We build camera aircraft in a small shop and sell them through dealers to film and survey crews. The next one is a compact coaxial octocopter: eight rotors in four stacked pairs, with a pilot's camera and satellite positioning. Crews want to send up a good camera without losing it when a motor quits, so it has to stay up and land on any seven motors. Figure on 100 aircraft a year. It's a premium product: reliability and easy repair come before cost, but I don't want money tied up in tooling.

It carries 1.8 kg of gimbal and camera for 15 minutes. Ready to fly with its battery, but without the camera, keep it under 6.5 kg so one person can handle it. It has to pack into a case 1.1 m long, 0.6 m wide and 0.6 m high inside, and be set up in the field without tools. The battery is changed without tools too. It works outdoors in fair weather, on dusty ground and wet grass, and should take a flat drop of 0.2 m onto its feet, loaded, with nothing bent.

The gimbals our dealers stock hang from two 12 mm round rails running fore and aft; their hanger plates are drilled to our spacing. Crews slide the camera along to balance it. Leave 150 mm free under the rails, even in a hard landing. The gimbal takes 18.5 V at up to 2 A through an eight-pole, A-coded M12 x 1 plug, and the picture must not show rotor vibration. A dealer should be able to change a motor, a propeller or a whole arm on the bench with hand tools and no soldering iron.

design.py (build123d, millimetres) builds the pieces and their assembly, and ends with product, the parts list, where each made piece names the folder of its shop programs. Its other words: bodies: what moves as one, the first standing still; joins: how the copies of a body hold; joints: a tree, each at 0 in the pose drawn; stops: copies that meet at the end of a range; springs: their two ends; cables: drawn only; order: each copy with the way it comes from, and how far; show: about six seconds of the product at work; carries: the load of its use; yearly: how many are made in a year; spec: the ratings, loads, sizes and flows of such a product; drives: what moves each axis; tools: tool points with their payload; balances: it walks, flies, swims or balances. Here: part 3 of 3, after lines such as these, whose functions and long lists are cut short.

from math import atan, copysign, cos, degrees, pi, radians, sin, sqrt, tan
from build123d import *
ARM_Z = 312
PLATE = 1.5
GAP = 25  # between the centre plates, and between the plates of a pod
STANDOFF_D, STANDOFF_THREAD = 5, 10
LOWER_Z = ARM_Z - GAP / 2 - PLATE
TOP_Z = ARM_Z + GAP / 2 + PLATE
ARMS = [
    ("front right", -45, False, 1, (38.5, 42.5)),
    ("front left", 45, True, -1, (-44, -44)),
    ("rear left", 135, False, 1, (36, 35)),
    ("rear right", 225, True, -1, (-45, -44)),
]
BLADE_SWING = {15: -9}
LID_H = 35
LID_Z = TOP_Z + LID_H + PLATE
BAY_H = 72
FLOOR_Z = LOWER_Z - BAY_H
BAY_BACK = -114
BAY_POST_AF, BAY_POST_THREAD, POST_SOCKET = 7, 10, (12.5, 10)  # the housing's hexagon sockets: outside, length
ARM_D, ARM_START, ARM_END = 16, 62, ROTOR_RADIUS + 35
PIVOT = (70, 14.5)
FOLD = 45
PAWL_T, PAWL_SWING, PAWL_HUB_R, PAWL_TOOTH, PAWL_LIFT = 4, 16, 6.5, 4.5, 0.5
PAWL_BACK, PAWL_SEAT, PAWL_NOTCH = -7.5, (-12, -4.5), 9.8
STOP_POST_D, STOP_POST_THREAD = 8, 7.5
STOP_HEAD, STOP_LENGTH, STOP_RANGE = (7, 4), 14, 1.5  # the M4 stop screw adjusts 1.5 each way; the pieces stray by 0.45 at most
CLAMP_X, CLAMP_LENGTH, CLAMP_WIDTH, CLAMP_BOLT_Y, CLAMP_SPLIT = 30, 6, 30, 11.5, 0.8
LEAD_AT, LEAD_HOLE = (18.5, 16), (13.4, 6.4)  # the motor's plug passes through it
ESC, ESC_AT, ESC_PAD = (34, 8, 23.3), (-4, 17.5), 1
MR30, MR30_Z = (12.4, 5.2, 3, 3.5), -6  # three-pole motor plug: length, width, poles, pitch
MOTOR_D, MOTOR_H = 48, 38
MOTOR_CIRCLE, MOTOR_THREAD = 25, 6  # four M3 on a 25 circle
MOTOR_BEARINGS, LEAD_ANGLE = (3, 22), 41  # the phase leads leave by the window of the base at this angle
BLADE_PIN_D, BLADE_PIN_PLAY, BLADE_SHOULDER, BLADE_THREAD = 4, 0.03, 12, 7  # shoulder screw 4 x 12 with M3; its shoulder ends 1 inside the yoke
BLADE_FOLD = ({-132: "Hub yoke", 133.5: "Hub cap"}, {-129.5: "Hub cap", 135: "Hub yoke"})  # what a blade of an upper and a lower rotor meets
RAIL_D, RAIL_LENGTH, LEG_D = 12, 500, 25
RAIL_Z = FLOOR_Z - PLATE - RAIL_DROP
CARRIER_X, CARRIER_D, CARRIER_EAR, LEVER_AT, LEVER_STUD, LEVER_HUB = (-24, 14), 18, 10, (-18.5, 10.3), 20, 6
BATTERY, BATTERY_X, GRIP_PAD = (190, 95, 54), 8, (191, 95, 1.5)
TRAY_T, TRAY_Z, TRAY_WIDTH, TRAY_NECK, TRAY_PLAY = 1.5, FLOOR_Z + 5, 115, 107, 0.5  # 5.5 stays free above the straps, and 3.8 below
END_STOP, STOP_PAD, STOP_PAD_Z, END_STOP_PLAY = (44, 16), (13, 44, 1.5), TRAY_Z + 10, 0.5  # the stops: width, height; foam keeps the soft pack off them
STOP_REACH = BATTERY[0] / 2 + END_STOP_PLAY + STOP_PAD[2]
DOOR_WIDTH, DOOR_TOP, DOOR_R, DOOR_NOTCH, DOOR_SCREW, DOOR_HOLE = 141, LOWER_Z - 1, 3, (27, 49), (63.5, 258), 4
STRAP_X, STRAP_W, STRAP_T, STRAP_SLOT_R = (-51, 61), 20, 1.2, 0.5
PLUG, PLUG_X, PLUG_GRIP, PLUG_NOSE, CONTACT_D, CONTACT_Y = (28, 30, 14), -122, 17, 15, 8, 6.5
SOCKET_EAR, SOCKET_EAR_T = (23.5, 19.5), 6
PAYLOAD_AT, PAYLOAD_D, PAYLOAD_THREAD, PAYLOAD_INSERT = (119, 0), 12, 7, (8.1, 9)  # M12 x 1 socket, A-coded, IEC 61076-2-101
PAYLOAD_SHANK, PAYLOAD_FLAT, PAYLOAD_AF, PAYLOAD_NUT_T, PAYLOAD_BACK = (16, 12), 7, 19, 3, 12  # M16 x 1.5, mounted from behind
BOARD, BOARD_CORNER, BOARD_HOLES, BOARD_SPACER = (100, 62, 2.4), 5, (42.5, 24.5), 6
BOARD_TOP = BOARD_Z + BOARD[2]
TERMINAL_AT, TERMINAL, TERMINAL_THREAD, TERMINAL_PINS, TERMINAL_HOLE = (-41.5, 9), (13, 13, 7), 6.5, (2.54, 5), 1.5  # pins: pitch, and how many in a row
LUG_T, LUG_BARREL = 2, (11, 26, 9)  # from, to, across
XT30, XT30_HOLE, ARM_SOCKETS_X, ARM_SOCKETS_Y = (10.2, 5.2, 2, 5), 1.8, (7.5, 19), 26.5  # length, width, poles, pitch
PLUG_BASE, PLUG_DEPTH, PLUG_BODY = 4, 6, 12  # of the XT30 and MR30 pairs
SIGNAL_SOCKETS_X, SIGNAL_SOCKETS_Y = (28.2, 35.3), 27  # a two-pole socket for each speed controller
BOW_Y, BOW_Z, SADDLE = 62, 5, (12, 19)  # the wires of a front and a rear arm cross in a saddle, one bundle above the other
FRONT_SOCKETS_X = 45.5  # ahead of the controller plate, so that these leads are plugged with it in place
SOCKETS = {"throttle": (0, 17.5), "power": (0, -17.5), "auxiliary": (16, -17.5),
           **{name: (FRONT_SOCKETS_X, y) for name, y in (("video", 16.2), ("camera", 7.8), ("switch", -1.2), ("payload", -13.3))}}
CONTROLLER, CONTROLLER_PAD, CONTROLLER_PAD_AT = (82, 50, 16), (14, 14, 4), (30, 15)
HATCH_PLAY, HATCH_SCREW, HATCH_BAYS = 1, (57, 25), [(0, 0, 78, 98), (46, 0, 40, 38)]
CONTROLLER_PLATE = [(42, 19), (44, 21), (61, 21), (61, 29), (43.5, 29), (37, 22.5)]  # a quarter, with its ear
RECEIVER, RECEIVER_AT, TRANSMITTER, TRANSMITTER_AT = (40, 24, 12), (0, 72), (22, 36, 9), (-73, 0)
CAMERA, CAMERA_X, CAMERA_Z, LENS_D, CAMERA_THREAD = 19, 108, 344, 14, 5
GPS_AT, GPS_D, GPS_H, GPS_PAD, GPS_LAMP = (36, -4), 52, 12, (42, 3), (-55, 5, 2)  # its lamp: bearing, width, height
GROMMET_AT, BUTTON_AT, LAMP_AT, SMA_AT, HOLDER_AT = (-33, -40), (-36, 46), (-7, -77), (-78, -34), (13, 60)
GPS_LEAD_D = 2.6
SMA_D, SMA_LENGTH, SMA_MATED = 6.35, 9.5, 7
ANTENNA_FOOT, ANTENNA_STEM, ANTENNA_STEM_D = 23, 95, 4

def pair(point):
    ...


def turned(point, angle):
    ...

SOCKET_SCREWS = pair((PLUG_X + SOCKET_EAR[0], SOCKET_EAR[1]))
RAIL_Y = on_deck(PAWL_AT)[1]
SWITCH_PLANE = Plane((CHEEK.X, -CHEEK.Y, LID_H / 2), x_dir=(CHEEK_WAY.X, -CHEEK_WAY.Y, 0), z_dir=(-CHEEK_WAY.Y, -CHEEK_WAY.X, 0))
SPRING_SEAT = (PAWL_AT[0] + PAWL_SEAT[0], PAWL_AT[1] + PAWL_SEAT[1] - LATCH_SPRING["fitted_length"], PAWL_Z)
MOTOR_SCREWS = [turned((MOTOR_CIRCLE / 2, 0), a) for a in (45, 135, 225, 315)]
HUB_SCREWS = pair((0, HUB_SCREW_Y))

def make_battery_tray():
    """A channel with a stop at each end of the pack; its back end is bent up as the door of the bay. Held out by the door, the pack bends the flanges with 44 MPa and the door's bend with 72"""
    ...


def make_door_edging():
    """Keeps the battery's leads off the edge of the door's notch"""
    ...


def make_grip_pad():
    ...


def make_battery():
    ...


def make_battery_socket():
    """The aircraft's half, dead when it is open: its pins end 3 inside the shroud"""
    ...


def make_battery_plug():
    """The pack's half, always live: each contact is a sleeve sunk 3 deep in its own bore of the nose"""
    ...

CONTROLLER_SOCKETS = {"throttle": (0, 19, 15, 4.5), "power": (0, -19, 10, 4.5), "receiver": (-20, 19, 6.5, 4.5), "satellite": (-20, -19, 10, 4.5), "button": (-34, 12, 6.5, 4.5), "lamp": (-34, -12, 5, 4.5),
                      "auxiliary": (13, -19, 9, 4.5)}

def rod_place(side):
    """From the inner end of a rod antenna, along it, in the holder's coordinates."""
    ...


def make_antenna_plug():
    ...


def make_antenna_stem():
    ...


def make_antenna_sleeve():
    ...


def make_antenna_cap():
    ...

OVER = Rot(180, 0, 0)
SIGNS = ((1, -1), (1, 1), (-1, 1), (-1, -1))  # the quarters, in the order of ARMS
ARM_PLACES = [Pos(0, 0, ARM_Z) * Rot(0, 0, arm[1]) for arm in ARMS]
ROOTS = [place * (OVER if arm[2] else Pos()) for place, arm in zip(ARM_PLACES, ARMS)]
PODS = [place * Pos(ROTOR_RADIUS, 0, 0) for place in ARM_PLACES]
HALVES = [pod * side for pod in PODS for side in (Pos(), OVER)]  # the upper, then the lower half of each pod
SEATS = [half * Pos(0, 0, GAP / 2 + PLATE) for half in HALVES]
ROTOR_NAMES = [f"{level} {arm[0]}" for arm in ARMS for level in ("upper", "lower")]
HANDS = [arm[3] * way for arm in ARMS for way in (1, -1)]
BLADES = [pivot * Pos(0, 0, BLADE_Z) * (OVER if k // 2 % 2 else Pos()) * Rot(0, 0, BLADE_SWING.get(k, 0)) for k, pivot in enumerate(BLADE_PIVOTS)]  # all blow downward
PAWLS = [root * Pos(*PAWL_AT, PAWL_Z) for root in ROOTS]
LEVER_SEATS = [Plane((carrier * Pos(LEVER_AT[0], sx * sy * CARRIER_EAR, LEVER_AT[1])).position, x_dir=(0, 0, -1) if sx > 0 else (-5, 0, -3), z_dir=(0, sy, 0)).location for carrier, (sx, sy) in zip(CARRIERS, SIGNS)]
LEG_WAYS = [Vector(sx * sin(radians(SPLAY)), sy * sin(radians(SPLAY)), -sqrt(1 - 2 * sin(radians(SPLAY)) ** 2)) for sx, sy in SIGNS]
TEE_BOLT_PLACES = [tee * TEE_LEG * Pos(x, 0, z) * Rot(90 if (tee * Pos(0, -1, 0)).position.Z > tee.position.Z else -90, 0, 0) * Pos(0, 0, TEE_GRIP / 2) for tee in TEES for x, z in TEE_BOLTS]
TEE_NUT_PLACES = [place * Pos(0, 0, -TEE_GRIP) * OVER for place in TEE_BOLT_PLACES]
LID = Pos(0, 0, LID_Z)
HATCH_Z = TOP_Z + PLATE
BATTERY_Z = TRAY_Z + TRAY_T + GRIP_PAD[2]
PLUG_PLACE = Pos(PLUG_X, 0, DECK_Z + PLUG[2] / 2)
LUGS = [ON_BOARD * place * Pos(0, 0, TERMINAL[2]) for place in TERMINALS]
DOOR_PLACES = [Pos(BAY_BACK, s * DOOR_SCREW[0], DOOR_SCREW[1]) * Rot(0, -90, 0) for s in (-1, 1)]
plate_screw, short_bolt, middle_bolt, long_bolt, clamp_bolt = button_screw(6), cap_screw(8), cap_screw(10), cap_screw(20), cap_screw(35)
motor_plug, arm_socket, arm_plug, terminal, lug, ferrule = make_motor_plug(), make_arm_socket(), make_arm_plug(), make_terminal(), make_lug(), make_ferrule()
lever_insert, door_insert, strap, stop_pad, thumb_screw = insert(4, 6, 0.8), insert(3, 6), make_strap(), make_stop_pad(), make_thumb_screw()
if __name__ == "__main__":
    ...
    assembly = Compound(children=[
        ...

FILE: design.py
        LID * Pos(*SMA_AT) * make_antenna_plug(),  # Antenna plug-1
        LID * Pos(*SMA_AT, ANTENNA_FOOT) * make_antenna_sleeve(),  # Antenna sleeve-1
        LID * Pos(*SMA_AT, ANTENNA_FOOT) * make_antenna_stem(),  # Antenna stem-1
        LID * Pos(*SMA_AT, ANTENNA_FOOT + ANTENNA_STEM) * make_antenna_cap(),  # Antenna cap-1
        PLUG_PLACE * make_battery_socket(),  # Battery socket-1
        *[Pos(x, y, LOWER_Z) * OVER * plate_screw for x, y in SOCKET_SCREWS],  # Socket screw, thread lock
        PLUG_PLACE * make_battery_plug(),  # Battery plug-1
        Pos() * make_battery_tray(),  # Battery tray-1
        Pos(BAY_BACK, 0, DOOR_TOP) * make_door_edging(),  # Door edging-1
        Pos(BATTERY_X, 0, TRAY_Z + TRAY_T) * make_grip_pad(),  # Grip pad-1
        *[Pos(BATTERY_X + s * STOP_REACH, 0, STOP_PAD_Z) * Rot(0, -90 * s, 0) * stop_pad for s in (-1, 1)],  # Stop pad
        Pos(BATTERY_X, 0, BATTERY_Z) * make_battery(),  # Battery-1
        *[Pos(x, 0, TRAY_Z) * strap for x in STRAP_X],  # Battery strap
        *[place * door_insert for place in DOOR_PLACES],  # Door insert
        *[place * Pos(0, 0, TRAY_T) * thumb_screw for place in DOOR_PLACES],  # Thumb screw
        *[place * Pos(0, 0, TRAY_T) * ferrule for place in DOOR_PLACES],  # Thumb screw ferrule
    ])


# ================================================================ product
BLACK, PRINTED, BRIGHT, CARBON = "#2e302e anodised aluminium", "#343634 plastic", "aluminium", "#2a2b2a plastic"
MOTOR = "brushless outrunner motor 4213, 360 rpm/V, 18.5 V, 30 A, sensorless, with two 685ZZ ball bearings"
CAPTIVE = "captive panel screw M3, spring-loaded, self-clinching"
ANTENNA = "5.8 GHz mushroom antenna with SMA plug"
SMA_THREAD = {"d": SMA_D, "pitch": 0.706}  # 1/4-36 UNS


def made(folder, material, finish, **more):
    return {"folder": folder, "material": material, "finish": finish, **more}


def unit(name, material, finish, grams, *threads):
    return {"bought": name, "material": material, "finish": finish, "grams": grams, **({"threads": list(threads)} if threads else {})}


def thread(male, d, start, end):
    return {"male": male, "d": d, "pitch": {2: 0.4, 3: 0.5, 4: 0.7, 5: 0.8, 12: 1, 16: 1.5}[d], "from": list(start), "to": list(end)}


def tapped_ends(length, depth, d=3):
    return [thread(False, d, (0, 0, 0), (0, 0, depth)), thread(False, d, (0, 0, length), (0, 0, length - depth))]


def bought_standoff(length):
    return unit(f"round aluminium standoff M3 x {length}, 5 across", "aluminium 6061-T6", BLACK, round(0.04 * length, 1), *tapped_ends(length, STANDOFF_THREAD))


def bright(name):
    return {"bought": name, "finish": "stainless steel"}


def dark(name):
    return {"bought": name, "finish": "blackened steel"}


PIECES = {
    "Lower plate": made("lower_plate", "aluminium 6061-T6", BLACK),
    "Top plate": made("top_plate", "aluminium 6061-T6", BLACK),
    "Controller plate": made("controller_plate", "aluminium 6061-T6", BLACK),
    "Floor plate": made("floor_plate", "aluminium 6061-T6", BLACK),
    "Lid plate": made("lid_plate", "phenolic laminate", "#3a3c3a plastic"),
    "Lid wall": made("lid_wall", "PA12", PRINTED),
    "Side panel": made("side_panel", "PA12", PRINTED),
    "Nose panel": made("nose_panel", "PA12", PRINTED),
    "Tail panel": made("tail_panel", "PA12", PRINTED),
    "Bay housing": made("bay_housing", "PA12", PRINTED),
    "Bay post": made("bay_post", "aluminium 7075-T6", BLACK, threads=tapped_ends(BAY_H, BAY_POST_THREAD, 4)),
    "Cradle": made("cradle", "PA12", PRINTED),
    "Pawl": made("pawl", "aluminium 7075-T6", BLACK),
    "Latch spring": made("latch_spring", "stainless steel 304", "stainless steel"),
    "Pawl post": made("pivot_pin", "stainless steel 420", "stainless steel"),
    "Pivot pin": made("pivot_pin", "stainless steel 420", "stainless steel"),
    "Stop post": made("stop_post", "aluminium 7075-T6", BLACK, threads=[*tapped_ends(GAP, STOP_POST_THREAD), thread(False, 4, (0, STOP_POST_D / 2, GAP / 2), (0, -STOP_POST_D / 2, GAP / 2))]),
    "Pivot bush": made("pivot_bush", "acetal (POM)", "black plastic"),
    "Root block": made("root_block", "aluminium 6061-T6", BLACK),
    "Arm tube": made("arm_tube", "aluminium 7075-T6", BLACK),
    "Pod fairing": made("pod_fairing", "aluminium 5052-H32", BRIGHT),
    "Tube clamp": made("tube_clamp", "aluminium 6061-T6", BLACK),
    "Pod plate": made("pod_plate", "aluminium 6061-T6", BLACK),
    "Thermal pad": made("thermal_pad", "silicone", "grey rubber"),
    "Hub yoke": made("hub_yoke", "aluminium 7075-T6", BLACK),
    "Hub cap": made("hub_cap", "aluminium 6061-T6", BRIGHT),
    "Rail carrier": made("rail_carrier", "PA12", PRINTED),
    "Payload rail": made("rail", "aluminium 7075-T6", BLACK),
    "Skid": made("skid", "aluminium 7075-T6", BLACK),
    "Leg": made("leg", "aluminium 7075-T6", BLACK),
    "Tee": made("tee", "PA12", PRINTED),
    "Power board": made("power_board", "FR4", "green plastic"),
    "Controller pad": made("controller_pad", "foam", "dark grey rubber"),
    "Camera bracket": made("camera_bracket", "PA12", PRINTED),
    "GPS pad": made("gps_pad", "foam", "black rubber"),
    "Antenna holder": made("antenna_holder", "PA12", PRINTED),
    "Battery tray": made("battery_tray", "aluminium 5052-H32", BLACK),
    "Grip pad": made("grip_pad", "foam", "black rubber"),
    "Stop pad": made("stop_pad", "foam", "black rubber"),
    "Motor base": unit(MOTOR, "aluminium 6061-T6", BRIGHT, 17, *(thread(False, 3, (x, y, 0), (x, y, MOTOR_THREAD)) for x, y in MOTOR_SCREWS)),
    "Motor stator": unit(MOTOR, "copper", "copper", 60),
    "Motor bearing": unit(MOTOR, "bearing steel 100Cr6", "steel", 2),
    "Motor rotor": unit(MOTOR, "mild steel S235", "#222322 paint", 33),
    "Motor bell": unit(MOTOR, "aluminium 6061-T6", BRIGHT, 16, *(thread(False, 3, (x, y, MOTOR_H), (x, y, MOTOR_H - 7)) for x, y in HUB_SCREWS)),
    "Propeller blade CCW": unit("carbon folding propeller blade 17.5 x 6.1, anticlockwise", "carbon fibre", CARBON, 14),
    "Propeller blade CW": unit("carbon folding propeller blade 17.5 x 6.1, clockwise", "carbon fibre", CARBON, 14),
    "Speed controller": unit("brushless speed controller (ESC) 35 A, 4 to 6 cells, with MR30 motor socket", "aluminium 6061-T6", "black plastic", 22),
    "Motor plug": unit("keyed three-pole plug MR30, 15 A lasting, 30 A peak", "PA6", "yellow plastic", 1.2),
    "Arm plug": unit("keyed two-pole plug XT30U-M, 15 A lasting, 30 A peak", "PA6", "yellow plastic", 0.9),
    "Arm socket": unit("keyed two-pole board socket XT30UPB-F, 15 A lasting, 30 A peak", "PA6", "yellow plastic", 0.8),
    "Battery terminal": unit("tinned board power terminal M5, 250 A", "brass C360", "tin", 8, thread(False, 5, (0, 0, TERMINAL[2]), (0, 0, TERMINAL[2] - TERMINAL_THREAD))),
    "Cable lug": unit("tinned crimp lug 16 mm2, M5, with sleeve", "copper", "tin", 7),
    "Payload socket": unit("female eight-pole M12 panel socket, A-coded, rear mounting M16 x 1.5, with lead, 2 A a pole", "zinc", "nickel", 17, thread(True, PAYLOAD_SHANK[0], (0, 0, 0), (0, 0, -PAYLOAD_SHANK[1])),
                           thread(False, PAYLOAD_D, (0, 0, -PAYLOAD_SHANK[1]), (0, 0, PAYLOAD_THREAD - PAYLOAD_SHANK[1]))),
    "Payload nut": unit("panel nut M16 x 1.5", "zinc", "nickel", 2.3, thread(False, PAYLOAD_SHANK[0], (0, 0, 0), (0, 0, PAYLOAD_NUT_T))),
    "Flight controller": unit("flight controller 5 V 2.5 W, eight motor outputs, two auxiliary outputs and a serial port, with gyroscopes, accelerometers and barometer", "ABS", "dark grey plastic", 38),
    "Radio receiver": unit("2.4 GHz control receiver 5 V 0.5 W, with aerial leads", "ABS", "black plastic", 12),
    "Video transmitter": unit("5.8 GHz video transmitter 12 V 2 W, with aerial lead", "aluminium 6061-T6", BRIGHT, 14),
    "Camera": unit("pilot's camera 19 mm, 12 V 1 W", "ABS", "black plastic", 9, *(thread(False, 2, (0, s * CAMERA / 2, 0), (0, s * (CAMERA / 2 - CAMERA_THREAD), 0)) for s in (-1, 1))),
    "GPS receiver": unit("satellite receiver with compass, 5 V 0.5 W", "ASA", "#404046 plastic", 30),
    "Video switch": unit("snap-in rocker switch 15 x 21, 3 A", "PA6", "black plastic", 4),
    "Arming button": unit("snap-in push button 9 mm", "PA6", "black plastic", 2),
    "Status lamp": unit("rear-mounting snap-in LED lamp 4 mm with resistor, 5 V", "PC", "#303030 plastic", 0.5),
    "Rod antenna": unit("2.4 GHz sleeve antenna with lead", "PVC", "black plastic", 2),
    "Antenna socket": unit("SMA bulkhead socket with lead", "brass C360", "brass", 3, {"male": True, **SMA_THREAD, "from": [0, 0, 0], "to": [0, 0, SMA_LENGTH]}),
    "Antenna nut": unit("SMA bulkhead nut 1/4-36", "brass C360", "brass", 0.4, {"male": False, **SMA_THREAD, "from": [0, 0, 0], "to": [0, 0, 2]}),
    "Antenna plug": unit(ANTENNA, "brass C360", "brass", 4, {"male": False, **SMA_THREAD, "from": [0, 0, SMA_LENGTH - SMA_MATED], "to": [0, 0, SMA_LENGTH]}),
    "Antenna sleeve": unit(ANTENNA, "PVC", "black plastic", 0.5),
    "Antenna stem": unit(ANTENNA, "copper", "#e0342c plastic", 5),
    "Antenna cap": unit(ANTENNA, "ASA", "#b4b2ae plastic", 4),

    "Battery": unit("lithium polymer battery 5S 18.5 V 20 Ah 370 Wh, with protection and thermistor", "PVC", "#1e2028 plastic", 2190),
    "Battery socket": unit("keyed flanged two-pole battery socket, shrouded 8 mm pins, 150 A lasting, 300 A peak, with 6 AWG leads", "PA6", "black plastic", 22,
                           *(thread(False, 3, (x, y, -PLUG[2] / 2), (x, y, SOCKET_EAR_T - PLUG[2] / 2)) for x, y in pair(SOCKET_EAR))),
    "Battery plug": unit("keyed two-pole anti-spark plug, sunk 8 mm female contacts, 150 A lasting, 300 A peak", "PA6", "black plastic", 18),
    "Battery strap": unit("hook-and-loop strap 20 x 450, with buckle", "fabric", "black fabric", 8),
    "Damper bobbin": unit("hollow silicone damper ball 15 x 11, 35 Shore A, 3 N/mm", "silicone", "black rubber", 0.7),
    "Damper sleeve": unit("round aluminium spacer 6 x 4.2 x 20", "aluminium 6061-T6", BLACK, 0.8),
    "Damper washer": unit("large washer ISO 7093 M4", "stainless steel 304", "stainless steel", 0.8),
    "Clamping lever": unit("clamping lever M4 x 20", "PA6-GF30", "black plastic", 5, thread(True, 4, (0, 0, 0), (0, 0, -LEVER_STUD))),
    "Thumb screw": unit(CAPTIVE, "stainless steel 303", "blackened steel", 3, thread(True, 3, (0, 0, -TRAY_T), (0, 0, -TRAY_T - 6))),
    "Thumb screw ferrule": unit(CAPTIVE, "stainless steel 303", "blackened steel", 1.5),
    "Skid plug": unit("ribbed tube plug for 12 x 0.8", "rubber EPDM", "black rubber", 1),
    "Tube grommet": unit("edge grommet for a 14 bore", "rubber EPDM", "black rubber", 0.3),
    "Slot grommet": unit("grommet strip for a 1 mm edge, 56 long", "rubber EPDM", "black rubber", 0.2),
    "Door edging": unit("U edging for 1.5 mm sheet, 120 long", "rubber EPDM", "black rubber", 1.1),
    "Stop screw, nylon patch": unit("stop screw M4 x 14 with acetal head 7 x 4, hexagon socket in its tail", "stainless steel 303", "blackened steel", 1.6, thread(True, 4, (0, 0, 0), (0, 0, -STOP_LENGTH))),
    "Lid grommet": unit("slit cable grommet for an 11.5 hole and a 2.6 lead", "rubber EPDM", "black rubber", 0.8),
    "Lead grommet": unit("slit oval grommet for a 13.4 x 6.4 hole", "rubber EPDM", "black rubber", 0.2),
    "Wire saddle": unit("self-adhesive wire saddle 12 x 19", "PA6", "black plastic", 0.8),
    "Board spacer": unit("nylon spacer 7 x 3.2 x 6", "PA6", "white plastic", 0.2),
    "Deck standoff": bought_standoff(GAP),
    "Panel spacer": unit("round aluminium spacer 5 x 3.2 x 25", "aluminium 6061-T6", BLACK, 0.8),
    "Pod standoff": bought_standoff(GAP),
    "Lid standoff": bought_standoff(LID_H),
    **{f"{name} screw, thread lock": bright("ISO7380 M3x6") for name in ("Lower", "Top", "Standoff", "Lid", "Tip", "Motor", "Hatch", "Socket")},
    **{f"{name} screw, thread lock": dark("ISO4762 M3x10") for name in ("Pinch", "Hub")},  # pinch screws: 0.9 N m
    **{f"{name} lock nut": bright("ISO10511 M3") for name in ("Floor", "Clamp", "Tee", "Bracket", "Blade")},
    **{f"{name} clinch nut": bright("CLINCH M3") for name in ("Board", "Hatch", "Panel")},
    "Pivot clinch nut": bright("CLINCH M4"),
    "Pivot bolt, thread lock": dark("ISO4762 M4x30"),  # 2.8 N m
    "Post bolt, thread lock": dark("ISO4762 M4x35"),  # 2.8 N m
    "Damper bolt, thread lock": bright("ISO7380 M4x30"),  # 1.2 N m
    "Panel screw, thread lock": bright("ISO7380 M3x30"),
    "Terminal screw, thread lock": bright("ISO7380 M5x8"),  # 2.2 N m
    "Cradle screw, thread lock": dark("ISO4762 M3x8"),
    "Camera screw, nylon patch": dark("ISO4762 M2x6"),
    "Floor bolt": bright("ISO4762 M3x8"),
    "Bracket bolt": bright("ISO4762 M3x8"),
    "Tee bolt": bright("ISO4762 M3x20"),  # 0.3 N m above the running torque of its lock nut, 0.73 at most: 500 N, and 9 MPa under the washers
    "Tee washer": unit("large washer ISO 7093 M3", "stainless steel 304", "stainless steel", 0.35),
    "Board screw, thread lock": bright("ISO4762 M3x12"),
    "Clamp bolt": dark("ISO4762 M3x35"),  # 0.6 N m
    "Holder screw": bright("TAPPING 2.9x9.5"),
    **{f"{name} key pin": unit("slotted spring pin ISO 8752 2 x 4", "stainless spring steel 301", "stainless steel", 0.06) for name in ("Root", "Pod")},
    "Blade washer": unit("large PTFE washer 4.3 x 12 x 1", "PTFE", "black plastic", 0.2),
    "Blade bush": unit("PTFE-lined stainless steel bush 4 x 6 x 5", "stainless steel 316", "stainless steel", 0.55),
    "Blade bolt": unit("socket shoulder screw 4 x 12, M3, stainless", "stainless steel 304", "blackened steel", 2.4, thread(True, 3, (0, 0, -BLADE_SHOULDER), (0, 0, -BLADE_SHOULDER - BLADE_THREAD))),
    "Lever insert": unit("flanged knurled heat-set insert M4 x 6", "brass C360", "brass", 0.6, thread(False, 4, (0, 0, 0.8), (0, 0, -6))),
    "Door insert": {"bought": "INSERT M3x6"},
}


def copies(name, count, group=0):
    """The names of the group-th set of so many copies."""
    return [f"{name}-{group * count + k + 1}" for k in range(count)]


def at(place, x=0, y=0, z=0):
    return [round(v, 3) for v in (place * Pos(x, y, z)).position]


def way(place, x=0, y=0, z=0):
    return [round(v, 5) for v in ((place * Pos(x, y, z)).position - place.position).normalized()]


def put(names, source=(0, 0, 1), travel=40):
    return {"put": [names] if isinstance(names, str) else names, "from": list(source), "travel": travel}


def group(name, first, *steps):
    return {"group": name, "steps": [{"put": [first]}, *steps]}


ABOVE, BELOW = (0, 0, 1), (0, 0, -1)
BLADE_COPIES = [f"Propeller blade {'CCW' if HANDS[k // 2] > 0 else 'CW'}-{2 * (k // 4) + k % 2 + 1}" for k in range(16)]
BLADE_NAMES = [f"{rotor} blade {letter}" for rotor in ROTOR_NAMES for letter in "AB"]
STRAIGHT = [-BLADE_SWING.get(k, 0) * HANDS[k // 2] for k in range(16)]  # the angle of each pivot at which its blade points straight out
ARM_PARTS = {"Root block": 1, "Pivot bush": 2, "Pinch screw, thread lock": 2, "Root key pin": 1, "Arm tube": 1, "Tube grommet": 1, "Slot grommet": 2, "Pod fairing": 1, "Tube clamp": 4, "Pod key pin": 1, "Pod plate": 2,
             "Clamp bolt": 4, "Clamp lock nut": 4, "Pod standoff": 1, "Tip screw, thread lock": 2, "Speed controller": 2, "Thermal pad": 4, "Motor screw, thread lock": 8, "Motor base": 2,
             "Motor stator": 2, "Motor bearing": 4, "Lead grommet": 2, "Motor plug": 2}
ROTOR_PARTS = {"Motor rotor": 1, "Motor bell": 1, "Hub yoke": 1, "Hub screw, thread lock": 2, "Blade washer": 4, "Hub cap": 1, "Blade bolt": 2, "Blade lock nut": 2}
bodies, joints, stops, springs, drives, joins = {"frame": []}, [], [], [], [], []

# ---------------------------------------------------------------- folds and latches
for k, (name, *_) in enumerate(ARMS):
    n, root = k + 1, ROOTS[k]
    bodies[f"{name} arm"] = [c for part, count in ARM_PARTS.items() for c in copies(part, count, k)]
    bodies[f"{name} pawl"] = [f"Pawl-{n}"]
    joints.append({"name": f"{name} latch", "type": "hinge", "on": "frame", "moves": f"{name} pawl", "at": at(PAWLS[k]), "axis": way(root, z=1), "range": [0, PAWL_SWING]})
    joints.append({"name": f"{name} fold", "type": "hinge", "on": "frame", "moves": f"{name} arm", "at": at(root, *PIVOT), "axis": way(root, z=1), "range": [0, FOLD],
                   "after": {f"{name} latch": PAWL_SWING, f"upper {name} rotor": 90, f"lower {name} rotor": 90}, "holds_by": [f"Pawl-{n}", f"Root block-{n}"]})  # open and folded
    stops += [{"joint": f"{name} latch", "at": angle, "between": [f"Pawl-{n}", f"{piece}-{n}"]} for angle, piece in ((0, "Stop post"), (PAWL_SWING, "Cradle"))]
    stops += [{"joint": f"{name} fold", "at": 0, "between": [f"Arm tube-{n}", f"Stop screw, nylon patch-{n}"]}, {"joint": f"{name} fold", "at": FOLD, "between": [f"Arm tube-{n}", "Nose panel-1" if k < 2 else "Tail panel-1"]}]
    springs.append({"copy": f"Latch spring-{n}", "from": ["frame", at(root, *SPRING_SEAT)], "to": [f"{name} pawl", at(PAWLS[k], *PAWL_SEAT)]})
    joins += [[f"{name} clinch nut-{n}", "Lower plate-1", "press"] for name in ("Pivot", "Panel")]
    joins += [[grommet, f"Arm tube-{n}", "snap"] for grommet in copies("Slot grommet", 2, k)]
    joins += [[bush, f"Root block-{n}", "press"] for bush in copies("Pivot bush", 2, k)]
    joins += [[clamp, f"Arm tube-{n}", "clamp"] for clamp in [f"Root block-{n}", *copies("Tube clamp", 4, k)]]
    joins += [[f"Root key pin-{n}", f"Root block-{n}", "press"], [f"Pod key pin-{n}", f"Tube clamp-{4 * k + 1}", "press"], [f"Tube grommet-{n}", f"Arm tube-{n}", "press"]]

# ---------------------------------------------------------------- rotors and blades
for k, name in enumerate(ROTOR_NAMES):
    n = k + 1
    bodies[f"{name} propeller"] = [c for part, count in ROTOR_PARTS.items() for c in copies(part, count, k)]
    joints.append({"name": f"{name} rotor", "type": "hinge", "on": f"{ARMS[k // 2][0]} arm", "moves": f"{name} propeller", "at": at(SEATS[k], z=MOTOR_H / 2), "axis": [0, 0, HANDS[k]]})
    # 5400 rpm is what 360 rpm/V give at the peak torque, on a pack sagged to 17 V. A pod then lifts 44 N (an upper rotor alone 28), 2.2 times its share of the loaded weight; loaded hover takes 3670 rpm and 0.30 N m
    drives.append({"joint": f"{name} rotor", "by": [f"Motor stator-{n}", f"Motor rotor-{n}"], "rated": 0.35, "peak": 0.7, "speed": 32400, "brake": False})
    joins += [[pad_name, f"Pod plate-{n}", "glue"] for pad_name in copies("Thermal pad", 2, k)] + [[f"Speed controller-{n}", f"Thermal pad-{2 * n}", "glue"], [f"Lead grommet-{n}", f"Pod plate-{n}", "snap"]]
    joins.append([f"Arm socket-{n}", "Power board-1", "solder"])
    joins += [[f"Motor plug-{n}", f"Speed controller-{n}", "press"], [f"Arm plug-{n}", f"Arm socket-{n}", "press"]]  # held by their sprung contacts, and pulled out by hand
for k, name in enumerate(BLADE_NAMES):
    span = {angle + STRAIGHT[k]: piece for angle, piece in BLADE_FOLD[k // 2 % 2].items()}
    bodies[name] = [BLADE_COPIES[k], f"Blade bush-{k + 1}"]
    joins.append([f"Blade bush-{k + 1}", BLADE_COPIES[k], "glue"])
    joints.append({"name": f"{name} pivot", "type": "hinge", "on": f"{ROTOR_NAMES[k // 2]} propeller", "moves": name, "at": at(BLADES[k]), "axis": [0, 0, HANDS[k // 2]], "range": list(span),
                   "holds_by": [f"Blade washer-{2 * k + 2}", BLADE_COPIES[k]]})
    stops += [{"joint": f"{name} pivot", "at": angle, "between": [BLADE_COPIES[k], f"{piece}-{k // 2 + 1}"]} for angle, piece in span.items()]

# ---------------------------------------------------------------- joins of the frame
for k in range(4):
    n, rail_name, skid_name = k + 1, f"Payload rail-{1 if SIGNS[k][1] < 0 else 2}", f"Skid-{k // 2 + 1}"
    joins.append([f"Lever insert-{n}", f"Rail carrier-{n}", "press"])  # knurled, melted in with an iron
    joins += [[f"Rail carrier-{n}", rail_name, "clamp"], [f"Tee-{n}", rail_name, "clamp"], [f"Tee-{n}", f"Leg-{n}", "clamp"], [f"Tee-{n + 4}", f"Leg-{n}", "clamp"], [f"Tee-{n + 4}", skid_name, "clamp"],
              [f"Skid plug-{n}", skid_name, "press"], [f"Board clinch nut-{n}", "Lower plate-1", "press"], [f"Hatch clinch nut-{n}", "Top plate-1", "press"],
              [f"Controller pad-{n}", "Controller plate-1", "glue"], [f"Controller pad-{n}", "Flight controller-1", "glue"]]
for n in (1, 2):
    joins += [[f"Rod antenna-{n}", "Antenna holder-1", "glue"], [f"Wire saddle-{n}", "Lower plate-1", "glue"], [f"Battery terminal-{n}", "Power board-1", "solder"],
              [f"Thumb screw ferrule-{n}", "Battery tray-1", "press"], [f"Stop pad-{n}", "Battery tray-1", "glue"]]
    joins.append([f"Door insert-{n}", "Bay housing-1", "press"])  # knurled, melted in with an iron
    joins += [[f"Battery strap-{n}", name, "tie"] for name in ("Battery-1", "Battery tray-1")]  # pulled tight and closed by hook and loop
joins += [[name, "Top plate-1", "glue"] for name in ("Radio receiver-1", "Video transmitter-1")]  # on double-sided tape, which peels off
joins.append(["Battery plug-1", "Battery socket-1", "press"])  # held by its sprung contacts, and pulled out by hand
joins += [["GPS pad-1", "Lid plate-1", "glue"], ["GPS receiver-1", "GPS pad-1", "glue"], ["Grip pad-1", "Battery tray-1", "glue"], ["Door edging-1", "Battery tray-1", "glue"],
          ["Lid grommet-1", "Lid plate-1", "snap"], ["Arming button-1", "Lid plate-1", "snap"], ["Status lamp-1", "Lid plate-1", "snap"], ["Video switch-1", "Lid wall-1", "snap"]]

# ---------------------------------------------------------------- order of assembly
# Nothing is soldered in the frame, and no plug is cut off or pinned. The plugs of arms and payload are reached with the lid off and the flight controller in place.
# An arm comes out on four plugs, the two screws of the end panel and the pivot bolt. Bay and gear come off together on the payload's plug and the four post bolts.
# Each motor is plugged into its speed controller on the bench, on their own pod plate. Each controller has its own power plug and signal plug: they are drawn through its slot and the tube,
# one after the other, as that plate goes on, and follow it out again. The stop screws are set once the post bolts are tight.
order = [{"put": ["Lower plate-1"]}, put(copies("Board clinch nut", 4) + copies("Panel clinch nut", 4) + copies("Pivot clinch nut", 4), BELOW), put(copies("Wire saddle", 2)),
         put(copies("Deck standoff", 4)), put(copies("Lower screw, thread lock", 4), BELOW), put(copies("Side panel", 2))]
for k, (name, *_) in enumerate(ARMS):
    n, inward = k + 1, way(ROOTS[k], y=1)
    order += [group(f"{name} latch", f"Cradle-{n}", put(f"Latch spring-{n}", inward), put(f"Pawl-{n}", inward), put(f"Pawl post-{n}"), put(f"Stop post-{n}"), put(f"Stop screw, nylon patch-{n}", inward)),
              put(f"@{name} latch")]
order += [
    put(copies("Lower screw, thread lock", 4, 1), BELOW),
    group("top deck", "Top plate-1", put(copies("Hatch clinch nut", 4), BELOW), put("Camera bracket-1"), put(copies("Bracket bolt", 2)), put(copies("Bracket lock nut", 2), BELOW), put("Camera-1", (-1, 0, 0)),
          put("Camera screw, nylon patch-1", (0, -1, 0)), put("Camera screw, nylon patch-2", (0, 1, 0)), put(copies("Lid standoff", 6)), put(copies("Standoff screw, thread lock", 6), BELOW)),
    put("@top deck"), put(copies("Top screw, thread lock", 4)), put(copies("Cradle screw, thread lock", 4))]
for k, (name, *_) in enumerate(ARMS):
    n, root, arm = k + 1, ROOTS[k], ARM_PLACES[k]
    for j in (2 * k, 2 * k + 1):
        out, back = way(SEATS[j], z=1), way(SEATS[j], z=-1)
        motor = [f"Motor {part}-{j + 1}" for part in ("base", "stator", "rotor", "bell")] + copies("Motor bearing", 2, j)
        order.append(group(f"{ROTOR_NAMES[j]} drive", f"Pod plate-{j + 1}", put(copies("Thermal pad", 2, j), back), put(f"Speed controller-{j + 1}", back), put(f"Motor plug-{j + 1}", out),
                           put(f"Lead grommet-{j + 1}", out), put(motor, out), put(copies("Motor screw, thread lock", 4, j), back)))
    order.append(group(f"{name} root", f"Root block-{n}", put(f"Pivot bush-{2 * n - 1}", way(root, z=1)), put(f"Pivot bush-{2 * n}", way(root, z=-1))))
    order.append(group(f"{name} boom", f"Arm tube-{n}", put(f"@{name} root", way(arm, x=-1)), put(f"Root key pin-{n}", way(root, z=1)), put(copies("Pinch screw, thread lock", 2, k), way(root, z=1)),
                       put(f"Tube grommet-{n}", way(arm, x=-1)), put(f"Pod fairing-{n}", way(arm, x=1), 100),
                       *({"put": [f"Slot grommet-{j + 1}"], "path": [[8 * v for v in way(HALVES[j], y=-1)], [0, 0, 30]]} for j in (2 * k, 2 * k + 1))))
    order.append(group(f"{name} arm", f"@lower {name} drive", put(f"Pod standoff-{n}"), put(f"Tip screw, thread lock-{2 * n}", BELOW), put(copies("Tube clamp", 2, 2 * k + 1)),
                       put(f"@{name} boom"), put(copies("Tube clamp", 2, 2 * k)), put(f"Pod key pin-{n}"), put(f"@upper {name} drive"),
                       put(copies("Clamp bolt", 4, k), ABOVE, 50), put(copies("Clamp lock nut", 4, k), BELOW), put(f"Tip screw, thread lock-{2 * n - 1}"), put(f"Pivot pin-{n}")))
    order += [{"put": [f"@{name} arm"], "path": [[19 * v for v in way(root, y=1)], [SIGNS[k][0] * 120, 0, 0]]}, put(f"Pivot bolt, thread lock-{n}")]
order += [
    group("board", "Power board-1", put(copies("Battery terminal", 2) + copies("Arm socket", 8))), put(copies("Board spacer", 4)), put("@board"), put(copies("Board screw, thread lock", 4)),
    put(copies("Cable lug", 2), (-1, 0, 0), 100), put("Battery socket-1", (-1, 0, 0)), put(copies("Socket screw, thread lock", 2), BELOW), put(copies("Terminal screw, thread lock", 2)), put(copies("Arm plug", 8)),
    group("nose", "Nose panel-1", put(copies("Panel spacer", 2))), put("@nose", (1, 0, 0)), group("tail", "Tail panel-1", put(copies("Panel spacer", 2, 1))), put("@tail", (-1, 0, 0)),
    put(copies("Panel screw, thread lock", 4)),
    group("controller", "Controller plate-1", put(copies("Controller pad", 4)), put("Flight controller-1")), put("@controller"), put(copies("Hatch screw, thread lock", 4)),
    put(["Radio receiver-1", "Video transmitter-1"]),
    group("lid wall", "Lid wall-1", put("Video switch-1", list(SWITCH_PLANE.z_dir))), put("@lid wall", ABOVE, 50),
    group("bay", "Bay housing-1", put(copies("Door insert", 2), (-1, 0, 0)), put("Floor plate-1", BELOW), put(copies("Floor bolt", 4)), put(copies("Floor lock nut", 4), BELOW),
          put("Payload socket-1", ABOVE, 90), put("Payload nut-1", BELOW), put(copies("Bay post", 4), ABOVE, 80)),
    put("@bay", BELOW, 90), put(copies("Post bolt, thread lock", 4))]
for k in range(4):
    n = k + 1
    order += [group(f"carrier {n}", f"Rail carrier-{n}", put(f"Lever insert-{n}", way(LEVER_SEATS[k], z=-1)), put(f"Damper bobbin-{2 * n - 1}", BELOW), put(f"Damper bobbin-{2 * n}"), put(f"Damper sleeve-{n}")),
              put(f"@carrier {n}", BELOW), put(f"Damper washer-{n}", BELOW), put(f"Damper bolt, thread lock-{n}", BELOW, 60)]
order.append(put(copies("Payload rail", 2), (1, 0, 0), RAIL_LENGTH))
for k, (sx, sy) in enumerate(SIGNS):
    order += [put(f"Clamping lever-{k + 1}", (0, sy, 0)), put(f"Tee-{k + 1}", (sx, 0, 0), 100), put(f"Leg-{k + 1}", LEG_WAYS[k]), put(f"Tee-{k + 5}", LEG_WAYS[k])]
order += [put(copies("Skid", 2), (0, 1, 0), RAIL_LENGTH), put(["Skid plug-1", "Skid plug-3"], (0, -1, 0)), put(["Skid plug-2", "Skid plug-4"], (0, 1, 0))]
for k in range(8):
    head, tail = way(TEE_BOLT_PLACES[2 * k], z=1), way(TEE_NUT_PLACES[2 * k], z=1)
    order += [put(copies("Tee washer", 2, k), head, 15), put(copies("Tee bolt", 2, k), head, 30), put(copies("Tee washer", 2, k + 8), tail, 15), put(copies("Tee lock nut", 2, k), tail, 15)]
order += [
    group("lid", "Lid plate-1", put("Antenna holder-1"), put(copies("Holder screw", 2), BELOW), *(put(f"Rod antenna-{k + 1}", way(rod_place(s), z=1)) for k, s in enumerate((-1, 1))),
          put(["GPS pad-1", "Arming button-1"]), put("GPS receiver-1"), put("Lid grommet-1"), put(["Status lamp-1", "Antenna socket-1"], BELOW), put("Antenna nut-1"),
          put([f"Antenna {part}-1" for part in ("plug", "sleeve", "stem", "cap")])),
    put("@lid"), put(copies("Lid screw, thread lock", 6))]
for k in range(8):  # a propeller is set and balanced on the bench; its two screws lie captive under the cap, and are turned through the cap's holes
    out, name, washers = way(SEATS[k], z=1), f"{ROTOR_NAMES[k]} propeller", copies("Blade washer", 4, k)
    order += [group(BLADE_NAMES[j], BLADE_COPIES[j], put(f"Blade bush-{j + 1}", out)) for j in (2 * k, 2 * k + 1)]
    order += [group(name, f"Hub yoke-{k + 1}", put(washers[::2], out), *(put(f"@{blade_name}", out) for blade_name in BLADE_NAMES[2 * k:2 * k + 2]), put(washers[1::2], out),
                    put(copies("Hub screw, thread lock", 2, k), out), put(f"Hub cap-{k + 1}", out), put(copies("Blade bolt", 2, k), out), put(copies("Blade lock nut", 2, k), way(SEATS[k], z=-1))),
              put(f"@{name}", out)]
order += [group("battery", "Battery tray-1", put(["Grip pad-1", "Door edging-1"]), put("Stop pad-1", (1, 0, 0)), put("Stop pad-2", (-1, 0, 0)), put(copies("Thumb screw ferrule", 2) + copies("Thumb screw", 2), (-1, 0, 0)),
                put("Battery-1", ABOVE, 70), {"put": copies("Battery strap", 2), "in_place": "tied"}),  # threaded through the slots and closed by hook and loop
          put("@battery", (-1, 0, 0), 250), put("Battery plug-1", (-1, 0, 0))]


# 18.5 V (21 V full), 66 A in hover, 106 A at the drives' rated torque and 211 A at their peak (8 x 0.7 N m / 0.0265 N m/A; 5400 rpm and 44 N a pod): battery, keyed anti-spark plug (the isolator, 300 A peak),
#   two 6 AWG leads (13.3 mm2, 1.3 K/s at the peak), lugs on the 250 A terminals, shunts and planes of the power board, which are sized for 211 A.
#   The pack's own protection opens on a short circuit; as is usual on such aircraft, no fuse lies between it and the motors. Each converter and the payload have a 2 A fuse.
#   Each of the eight motors, 26.4 A at its peak: an XT30 plug on the board, a red and a black 16 AWG wire through the arm, its own 35 A speed controller in the pod,
#   an MR30 plug and three 16 AWG phase leads to the stator.
#   An arm takes the sockets at the far end of the board, so that its wires lie in a bow with slack for the fold. The lid's leads let it lift 50 to be unplugged.
#   Rotor position is sensed from the phases; there are no brakes or encoders.
# 5 V, 2 A, converter on the power board: "power" lead to the flight controller, with the current and voltage readings. The controller feeds the control receiver,
#   the satellite receiver and the status lamp, each by its own lead.
# 12 V, 1 A, converter on the power board, through the video switch (on a four-pole plug, so that it can't be swapped with a signal lead): "camera" and "video" leads, which also carry the video signal to the transmitter.
# Payload, 18.5 V, 2 A: "payload" lead from the board to the socket under the nose, with the gimbal's serial pair, the shutter and its video. The "auxiliary" lead brings those signals
#   from the flight controller, and one more, by which the board sends either camera's video to the transmitter.
# Throttle: flight controller, "throttle" lead, power board, and to each speed controller one twisted pair with a two-pole plug of its own.
# Stop: the arming button, on the controller's safety input, takes the throttle signals away and all motors stop; so does the radio's stop command.
def cable(d, finish, *points):
    """Each point: body, the place that it is measured from, position, direction."""
    return {"d": d, "finish": finish, "through": [[body, at(place, *p), way(place, *v)] for body, place, p, v in points]}


def lead(d, finish, *points):
    return cable(d, finish, *(("frame", Pos(), p, v) for p, v in points))


def ribbon(finishes, across, *points):
    """Cores side by side, at the pitch of the plugs."""
    return [lead(1, finish, *((Vector(p) + Vector(across) * 1.25 * (k - (len(finishes) - 1) / 2), v) for p, v in points)) for k, finish in enumerate(finishes)]


RED, BLACK_WIRE, SIGNAL = "red rubber", "black rubber", "white rubber"
TWO_CORES, THREE_CORES = (RED, BLACK_WIRE), (RED, BLACK_WIRE, SIGNAL)
CONTROLLER_TOP, LID_UNDER, PLUG_TOP = HATCH_Z + CONTROLLER_PAD[2] + CONTROLLER[2], LID_Z - PLATE, PLUG_BASE + PLUG_BODY
FORE, AFT, LEFT, RIGHT = (1, 0, 0), (-1, 0, 0), (0, 1, 0), (0, -1, 0)
HATCH_GAP = (BOARD[0] / 2 + HATCH_PLAY + CONTROLLER_PLATE[0][0]) / 2
cables = []
for k, (sx, sy) in enumerate(SIGNS):
    body, arm, pod = f"{ARMS[k][0]} arm", ARM_PLACES[k], PODS[k]
    left, level = -sx * sy, ARM_Z + sx * BOW_Z  # left: 1 where the socket nearest the middle feeds the arm's left
    pins = [x + s * XT30[3] / 2 for x in ARM_SOCKETS_X for s in (-1, 1)]
    for j, (x, side, z, finish) in enumerate(zip(pins, (left, left, -left, -left), (-2.6, 2.6, 2.6, -2.6), (BLACK_WIRE, RED, RED, BLACK_WIRE))):
        y, down = side * 2.3, 7.5 + 2.6 * j
        cables.append(cable(2.4, finish, ("frame", Pos(), (-sx * x, sy * ARM_SOCKETS_Y, BOARD_TOP + PLUG_TOP), ABOVE),
                            ("frame", Pos(), (-sx * (x + down) / 2, sy * (ARM_SOCKETS_Y + 8), TOP_Z + 6), (sx * (x - down), sy * 16, 0)),
                            ("frame", Pos(), (-sx * down, sy * (ARM_SOCKETS_Y + 16), TOP_Z - 1.5), (0, sy * (0.2 + 0.1 * sx), -1)),
                            ("frame", Pos(), (-sx * (down + 1), sy * (BOW_Y - 11), level + z / 2), (0, sy, -0.15)), ("frame", Pos(), (0, sy * BOW_Y + sx * y, level + z), (sx, 0, 0)),
                            (body, arm, (ARM_START - 2, y, z), FORE), (body, arm, (ARM_START + 20, y, z), FORE),
                            (body, pod, (-CLAMP_X + 6, y, z), FORE), (body, pod, (-11, side * 7, z), (1, side * 0.65, 0)), (body, pod, (-2, side * (ESC_AT[1] - ESC[1] / 2), z), (1, side * 0.8, 0))))
    for side in (-1, 1):  # each twisted pair as one cable
        x, y, apart = SIGNAL_SOCKETS_X[side != left], side * 4.7, side * left * 1.25
        cables.append(cable(1.4, SIGNAL, ("frame", Pos(), (-sx * x, sy * SIGNAL_SOCKETS_Y, BOARD_TOP), ABOVE),
                            ("frame", Pos(), (-sx * (x - 4), sy * (SIGNAL_SOCKETS_Y + 8), ARM_Z + 9), (sx, sy, 0)),
                            ("frame", Pos(), (-sx * (19.5 - apart), sy * (BOW_Y - 11), level), (sx * 0.2, sy, -0.3)), ("frame", Pos(), (0, sy * BOW_Y + sx * y, level), (sx, 0, 0)),
                            (body, arm, (ARM_START - 2, y, 0), FORE), (body, arm, (ARM_START + 20, y, 0), FORE), (body, pod, (-CLAMP_X + 5, y, 0), FORE), (body, pod, (-16, side * 7.5, 0), (1, side * 0.65, 0)),
                            (body, pod, (-9, side * (ESC_AT[1] - ESC[1] / 2), 0), (1, side, 0))))
    for half in HALVES[2 * k:2 * k + 2]:
        for j in (-1, 0, 1):
            x, y = LEAD_AT
            cables.append(cable(2.4, BLACK_WIRE, (body, half, (x, y + j * MR30[3], MR30_Z + PLUG_BODY), ABOVE), (body, half, (x, y + j * 2.7, GAP / 2 + 0.5), ABOVE),
                                (body, half, (*turned((17.5, j * 2.5), LEAD_ANGLE), GAP / 2 + PLATE + 10.5), (*turned((-1, 0), LEAD_ANGLE), 1))))
for lug, s, finish in zip(LUGS, (-1, 1), (BLACK_WIRE, RED)):
    y, z, back, loop = s * CONTACT_Y, PLUG_PLACE.position.Z, PLUG_X - PLUG_GRIP, 26
    cables.append(lead(8.2, finish, ((BATTERY_X - BATTERY[0] / 2, y, z - 2 * loop), AFT), ((back, y, z - 2 * loop), AFT), ((back - loop, y, z - loop), ABOVE), ((back, y, z), FORE)))
    cables.append(lead(8.2, finish, ((PLUG_X + PLUG[0], y, z), FORE), (at(lug, -LUG_BARREL[1], 0, LUG_T - LUG_BARREL[2] / 2), FORE)))
cables.append(lead(4, BLACK_WIRE, ((*PAYLOAD_AT, FLOOR_Z + PAYLOAD_BACK), ABOVE), ((PAYLOAD_AT[0] - 4, 0, LOWER_Z - 2), ABOVE), ((PAYLOAD_AT[0] - 20, -3, ARM_Z), (-1, -0.25, 0)),
                   ((76, -10, ARM_Z + 7), (-1, -0.2, 0.25)), ((FRONT_SOCKETS_X + 13, SOCKETS["payload"][1], ARM_Z + 9.5), AFT), ((*SOCKETS["payload"], BOARD_TOP + 1), BELOW)))
for name, s, finishes in (("throttle", 1, (SIGNAL, BLACK_WIRE)), ("power", -1, THREE_CORES), ("auxiliary", -1, (SIGNAL, BLACK_WIRE))):  # flat leads of ten, six and five cores
    x, y = CONTROLLER_SOCKETS[name][:2]
    cables += ribbon(finishes, FORE, ((*SOCKETS[name], BOARD_TOP), ABOVE), ((x, s * 19.5, 320), (0, s * 0.5, 1)), ((x, s * 27, TOP_Z + 0.5), (0, s * 0.6, 1)), ((x, s * 30, CONTROLLER_TOP), ABOVE),
                     ((x, s * 24.5, CONTROLLER_TOP + 6), (0, -s, 0)), ((x, y, CONTROLLER_TOP), BELOW), ((x, y, CONTROLLER_TOP - 4), BELOW))


def to_controller(name):
    return [((*CONTROLLER_SOCKETS[name][:2], CONTROLLER_TOP + 1), BELOW), ((*CONTROLLER_SOCKETS[name][:2], CONTROLLER_TOP - 4), BELOW)]


VIDEO_PLUG = (TRANSMITTER_AT[0] + 5, TRANSMITTER_AT[1] + 10, TOP_Z + TRANSMITTER[2] - 4)
SWITCH_BACK = at(Pos(0, 0, TOP_Z) * SWITCH_PLANE.location, z=-13.3)
cables += [
    *ribbon(THREE_CORES, RIGHT, ((*SOCKETS["video"], BOARD_TOP), ABOVE), ((34, 12, 322), AFT), ((-38, 10, 323), AFT), ((-HATCH_GAP, 10, 331), ABOVE), ((-57, 10, 343), AFT), (VIDEO_PLUG, BELOW)),
    *ribbon(THREE_CORES, RIGHT, ((*SOCKETS["camera"], BOARD_TOP), ABOVE), ((HATCH_GAP, SOCKETS["camera"][1], HATCH_Z), ABOVE), ((62, 4, CAMERA_Z), FORE), ((CAMERA_X - CAMERA / 2, 0, CAMERA_Z), FORE)),
    *ribbon((RED, RED), (0.85, 0.53, 0), ((*SOCKETS["switch"], BOARD_TOP), ABOVE), ((HATCH_GAP, SOCKETS["switch"][1], HATCH_Z), ABOVE), ((55, -14, 342), (0.6, -1, 0.3)), (SWITCH_BACK, list(SWITCH_PLANE.z_dir))),
    *ribbon(THREE_CORES, FORE, ((RECEIVER_AT[0] - 13, RECEIVER_AT[1] - 7, TOP_Z + RECEIVER[2] - 4), ABOVE), ((-15, 52, 354), RIGHT), ((-19, 27, 355), RIGHT), *to_controller("receiver")),
    *ribbon(TWO_CORES, (0.7, -0.7, 0), ((*BUTTON_AT, LID_Z - 10), BELOW), ((-47, 48, 339), AFT), ((-64, 36, 342), RIGHT), ((-44, 16, 355), (1, -0.6, 0)), *to_controller("button")),
    *ribbon(TWO_CORES, (0.7, 0.7, 0), ((*LAMP_AT, LID_UNDER - 5), BELOW), ((-16, -70, 349), (-1, 0.8, 0)), ((-46, -50, 349), (-1, 0.6, 0)), ((-62, -32, 349), LEFT), ((-44, -15, 355), (1, 0.5, 0)), *to_controller("lamp")),
    lead(GPS_LEAD_D, BLACK_WIRE, ((GPS_AT[0] - 0.9 * GPS_D / 2, GPS_AT[1] - 0.44 * GPS_D / 2, LID_Z + 10), (-0.9, -0.44, 0.25)), ((-19, -33, LID_Z + 19), (-0.9, -0.45, 0)), ((*GROMMET_AT, LID_Z + 5), BELOW),
         ((*GROMMET_AT, LID_Z - 4), BELOW), ((-31, -49, 338), (0.2, -1, -0.4)), ((-19, -61, 335), FORE), ((-9, -49, 340), (0, 1, 0.6)), ((-15, -31, 355), (-0.4, 1, 0)),
         ((*CONTROLLER_SOCKETS["satellite"][:2], CONTROLLER_TOP), (-0.2, 0.5, -1))),
    lead(1.8, BLACK_WIRE, ((*SMA_AT, LID_Z - 9), BELOW), ((-83, -24, 343), (-0.3, 1, 0)), ((-87, 12, 346), LEFT), ((-80, 21, 348), FORE), ((-74, 8, 347), RIGHT),
         ((TRANSMITTER_AT[0], -12, TOP_Z + TRANSMITTER[2]), (0, -0.6, -1))),
    *(lead(1.1, BLACK_WIRE, (at(LID * Pos(*HOLDER_AT) * rod_place(s)), way(rod_place(s), z=-1)), ((HOLDER_AT[0] + s, HOLDER_AT[1] - 3, LID_Z + 19), BELOW), ((HOLDER_AT[0] + s, HOLDER_AT[1], LID_Z + 9), BELOW),
           ((HOLDER_AT[0] + s, HOLDER_AT[1], LID_UNDER - 2), BELOW), ((14 + s, 47, 345), RIGHT), ((23, 37 + s, 343), FORE), ((31 - s, 47, 345), LEFT), ((22, 67 - s, 347), (-1, 1, 0)),
           ((HOLDER_AT[0] - 3 * s, RECEIVER_AT[1], TOP_Z + RECEIVER[2]), BELOW)) for s in (-1, 1)),
]


def spun(turns):
    """Every rotor after so many turns, with its hub across the arm."""
    return {f"{name} rotor": 360 * turns + HANDS[k] * ((ARMS[k // 2][1] + 180 - ARMS[k // 2][4][k % 2]) % 180 - 90) for k, name in enumerate(ROTOR_NAMES)}


def blades_at(angle):
    """Both blades of each hub swung toward the arm's root."""
    return {f"{name} pivot": STRAIGHT[k] + angle * HANDS[k // 2] * (1 if (ARM_PLACES[k // 4].inverse() * BLADES[k]).position.Y > 0 else -1) for k, name in enumerate(BLADE_NAMES)}


def all_arms(joint, angle):
    return {f"{arm[0]} {joint}": angle for arm in ARMS}


show = [{"move": spun(4) | blades_at(0), "seconds": 2}, {"move": blades_at(96) | all_arms("latch", PAWL_SWING), "seconds": 0.7}, {"move": all_arms("fold", FOLD), "seconds": 0.9},
        {"move": all_arms("latch", 0), "seconds": 0.3}, {"move": all_arms("latch", PAWL_SWING), "seconds": 0.3}, {"move": all_arms("fold", 0), "seconds": 0.9},
        {"move": blades_at(0) | all_arms("latch", 0), "seconds": 0.7}, {"move": spun(8), "seconds": 1.6, "steady": True}]

product = {
    "name": "Coaxial octocopter drone",
    "yearly": 100,
    "pieces": PIECES,
    "bodies": bodies,
    "joins": joins,
    "joints": joints,
    "stops": stops,
    "springs": springs,
    "drives": drives,
    "tools": [{"on": f"Payload rail-{k + 1}", "at": [0, s * RAIL_Y, RAIL_Z], "payload_kg": 0.9} for k, s in enumerate((-1, 1))],  # 1.8 kg, shared by the two rails
    "carries": [{"on": copies("Payload rail", 2), "newtons": 18}],
    "balances": True,
    "cables": cables,
    "order": order,
    "show": show,
    "spec": {"grams": 6480, "volts": 18.5, "watts": 1215, "run_hours": 0.25, "use": "outdoor", "rpm": 3670,  # with the battery and 150 g of wires; watts and rpm in loaded hover
             "mates": [["Payload socket-1", "M12x1"]],
             "loads": [{"on": "Arm tube-1", "newtons": 49, "way": [0, 0, 1], "at": at(PODS[0])}]},  # one pod at full thrust, on a fresh pack
}
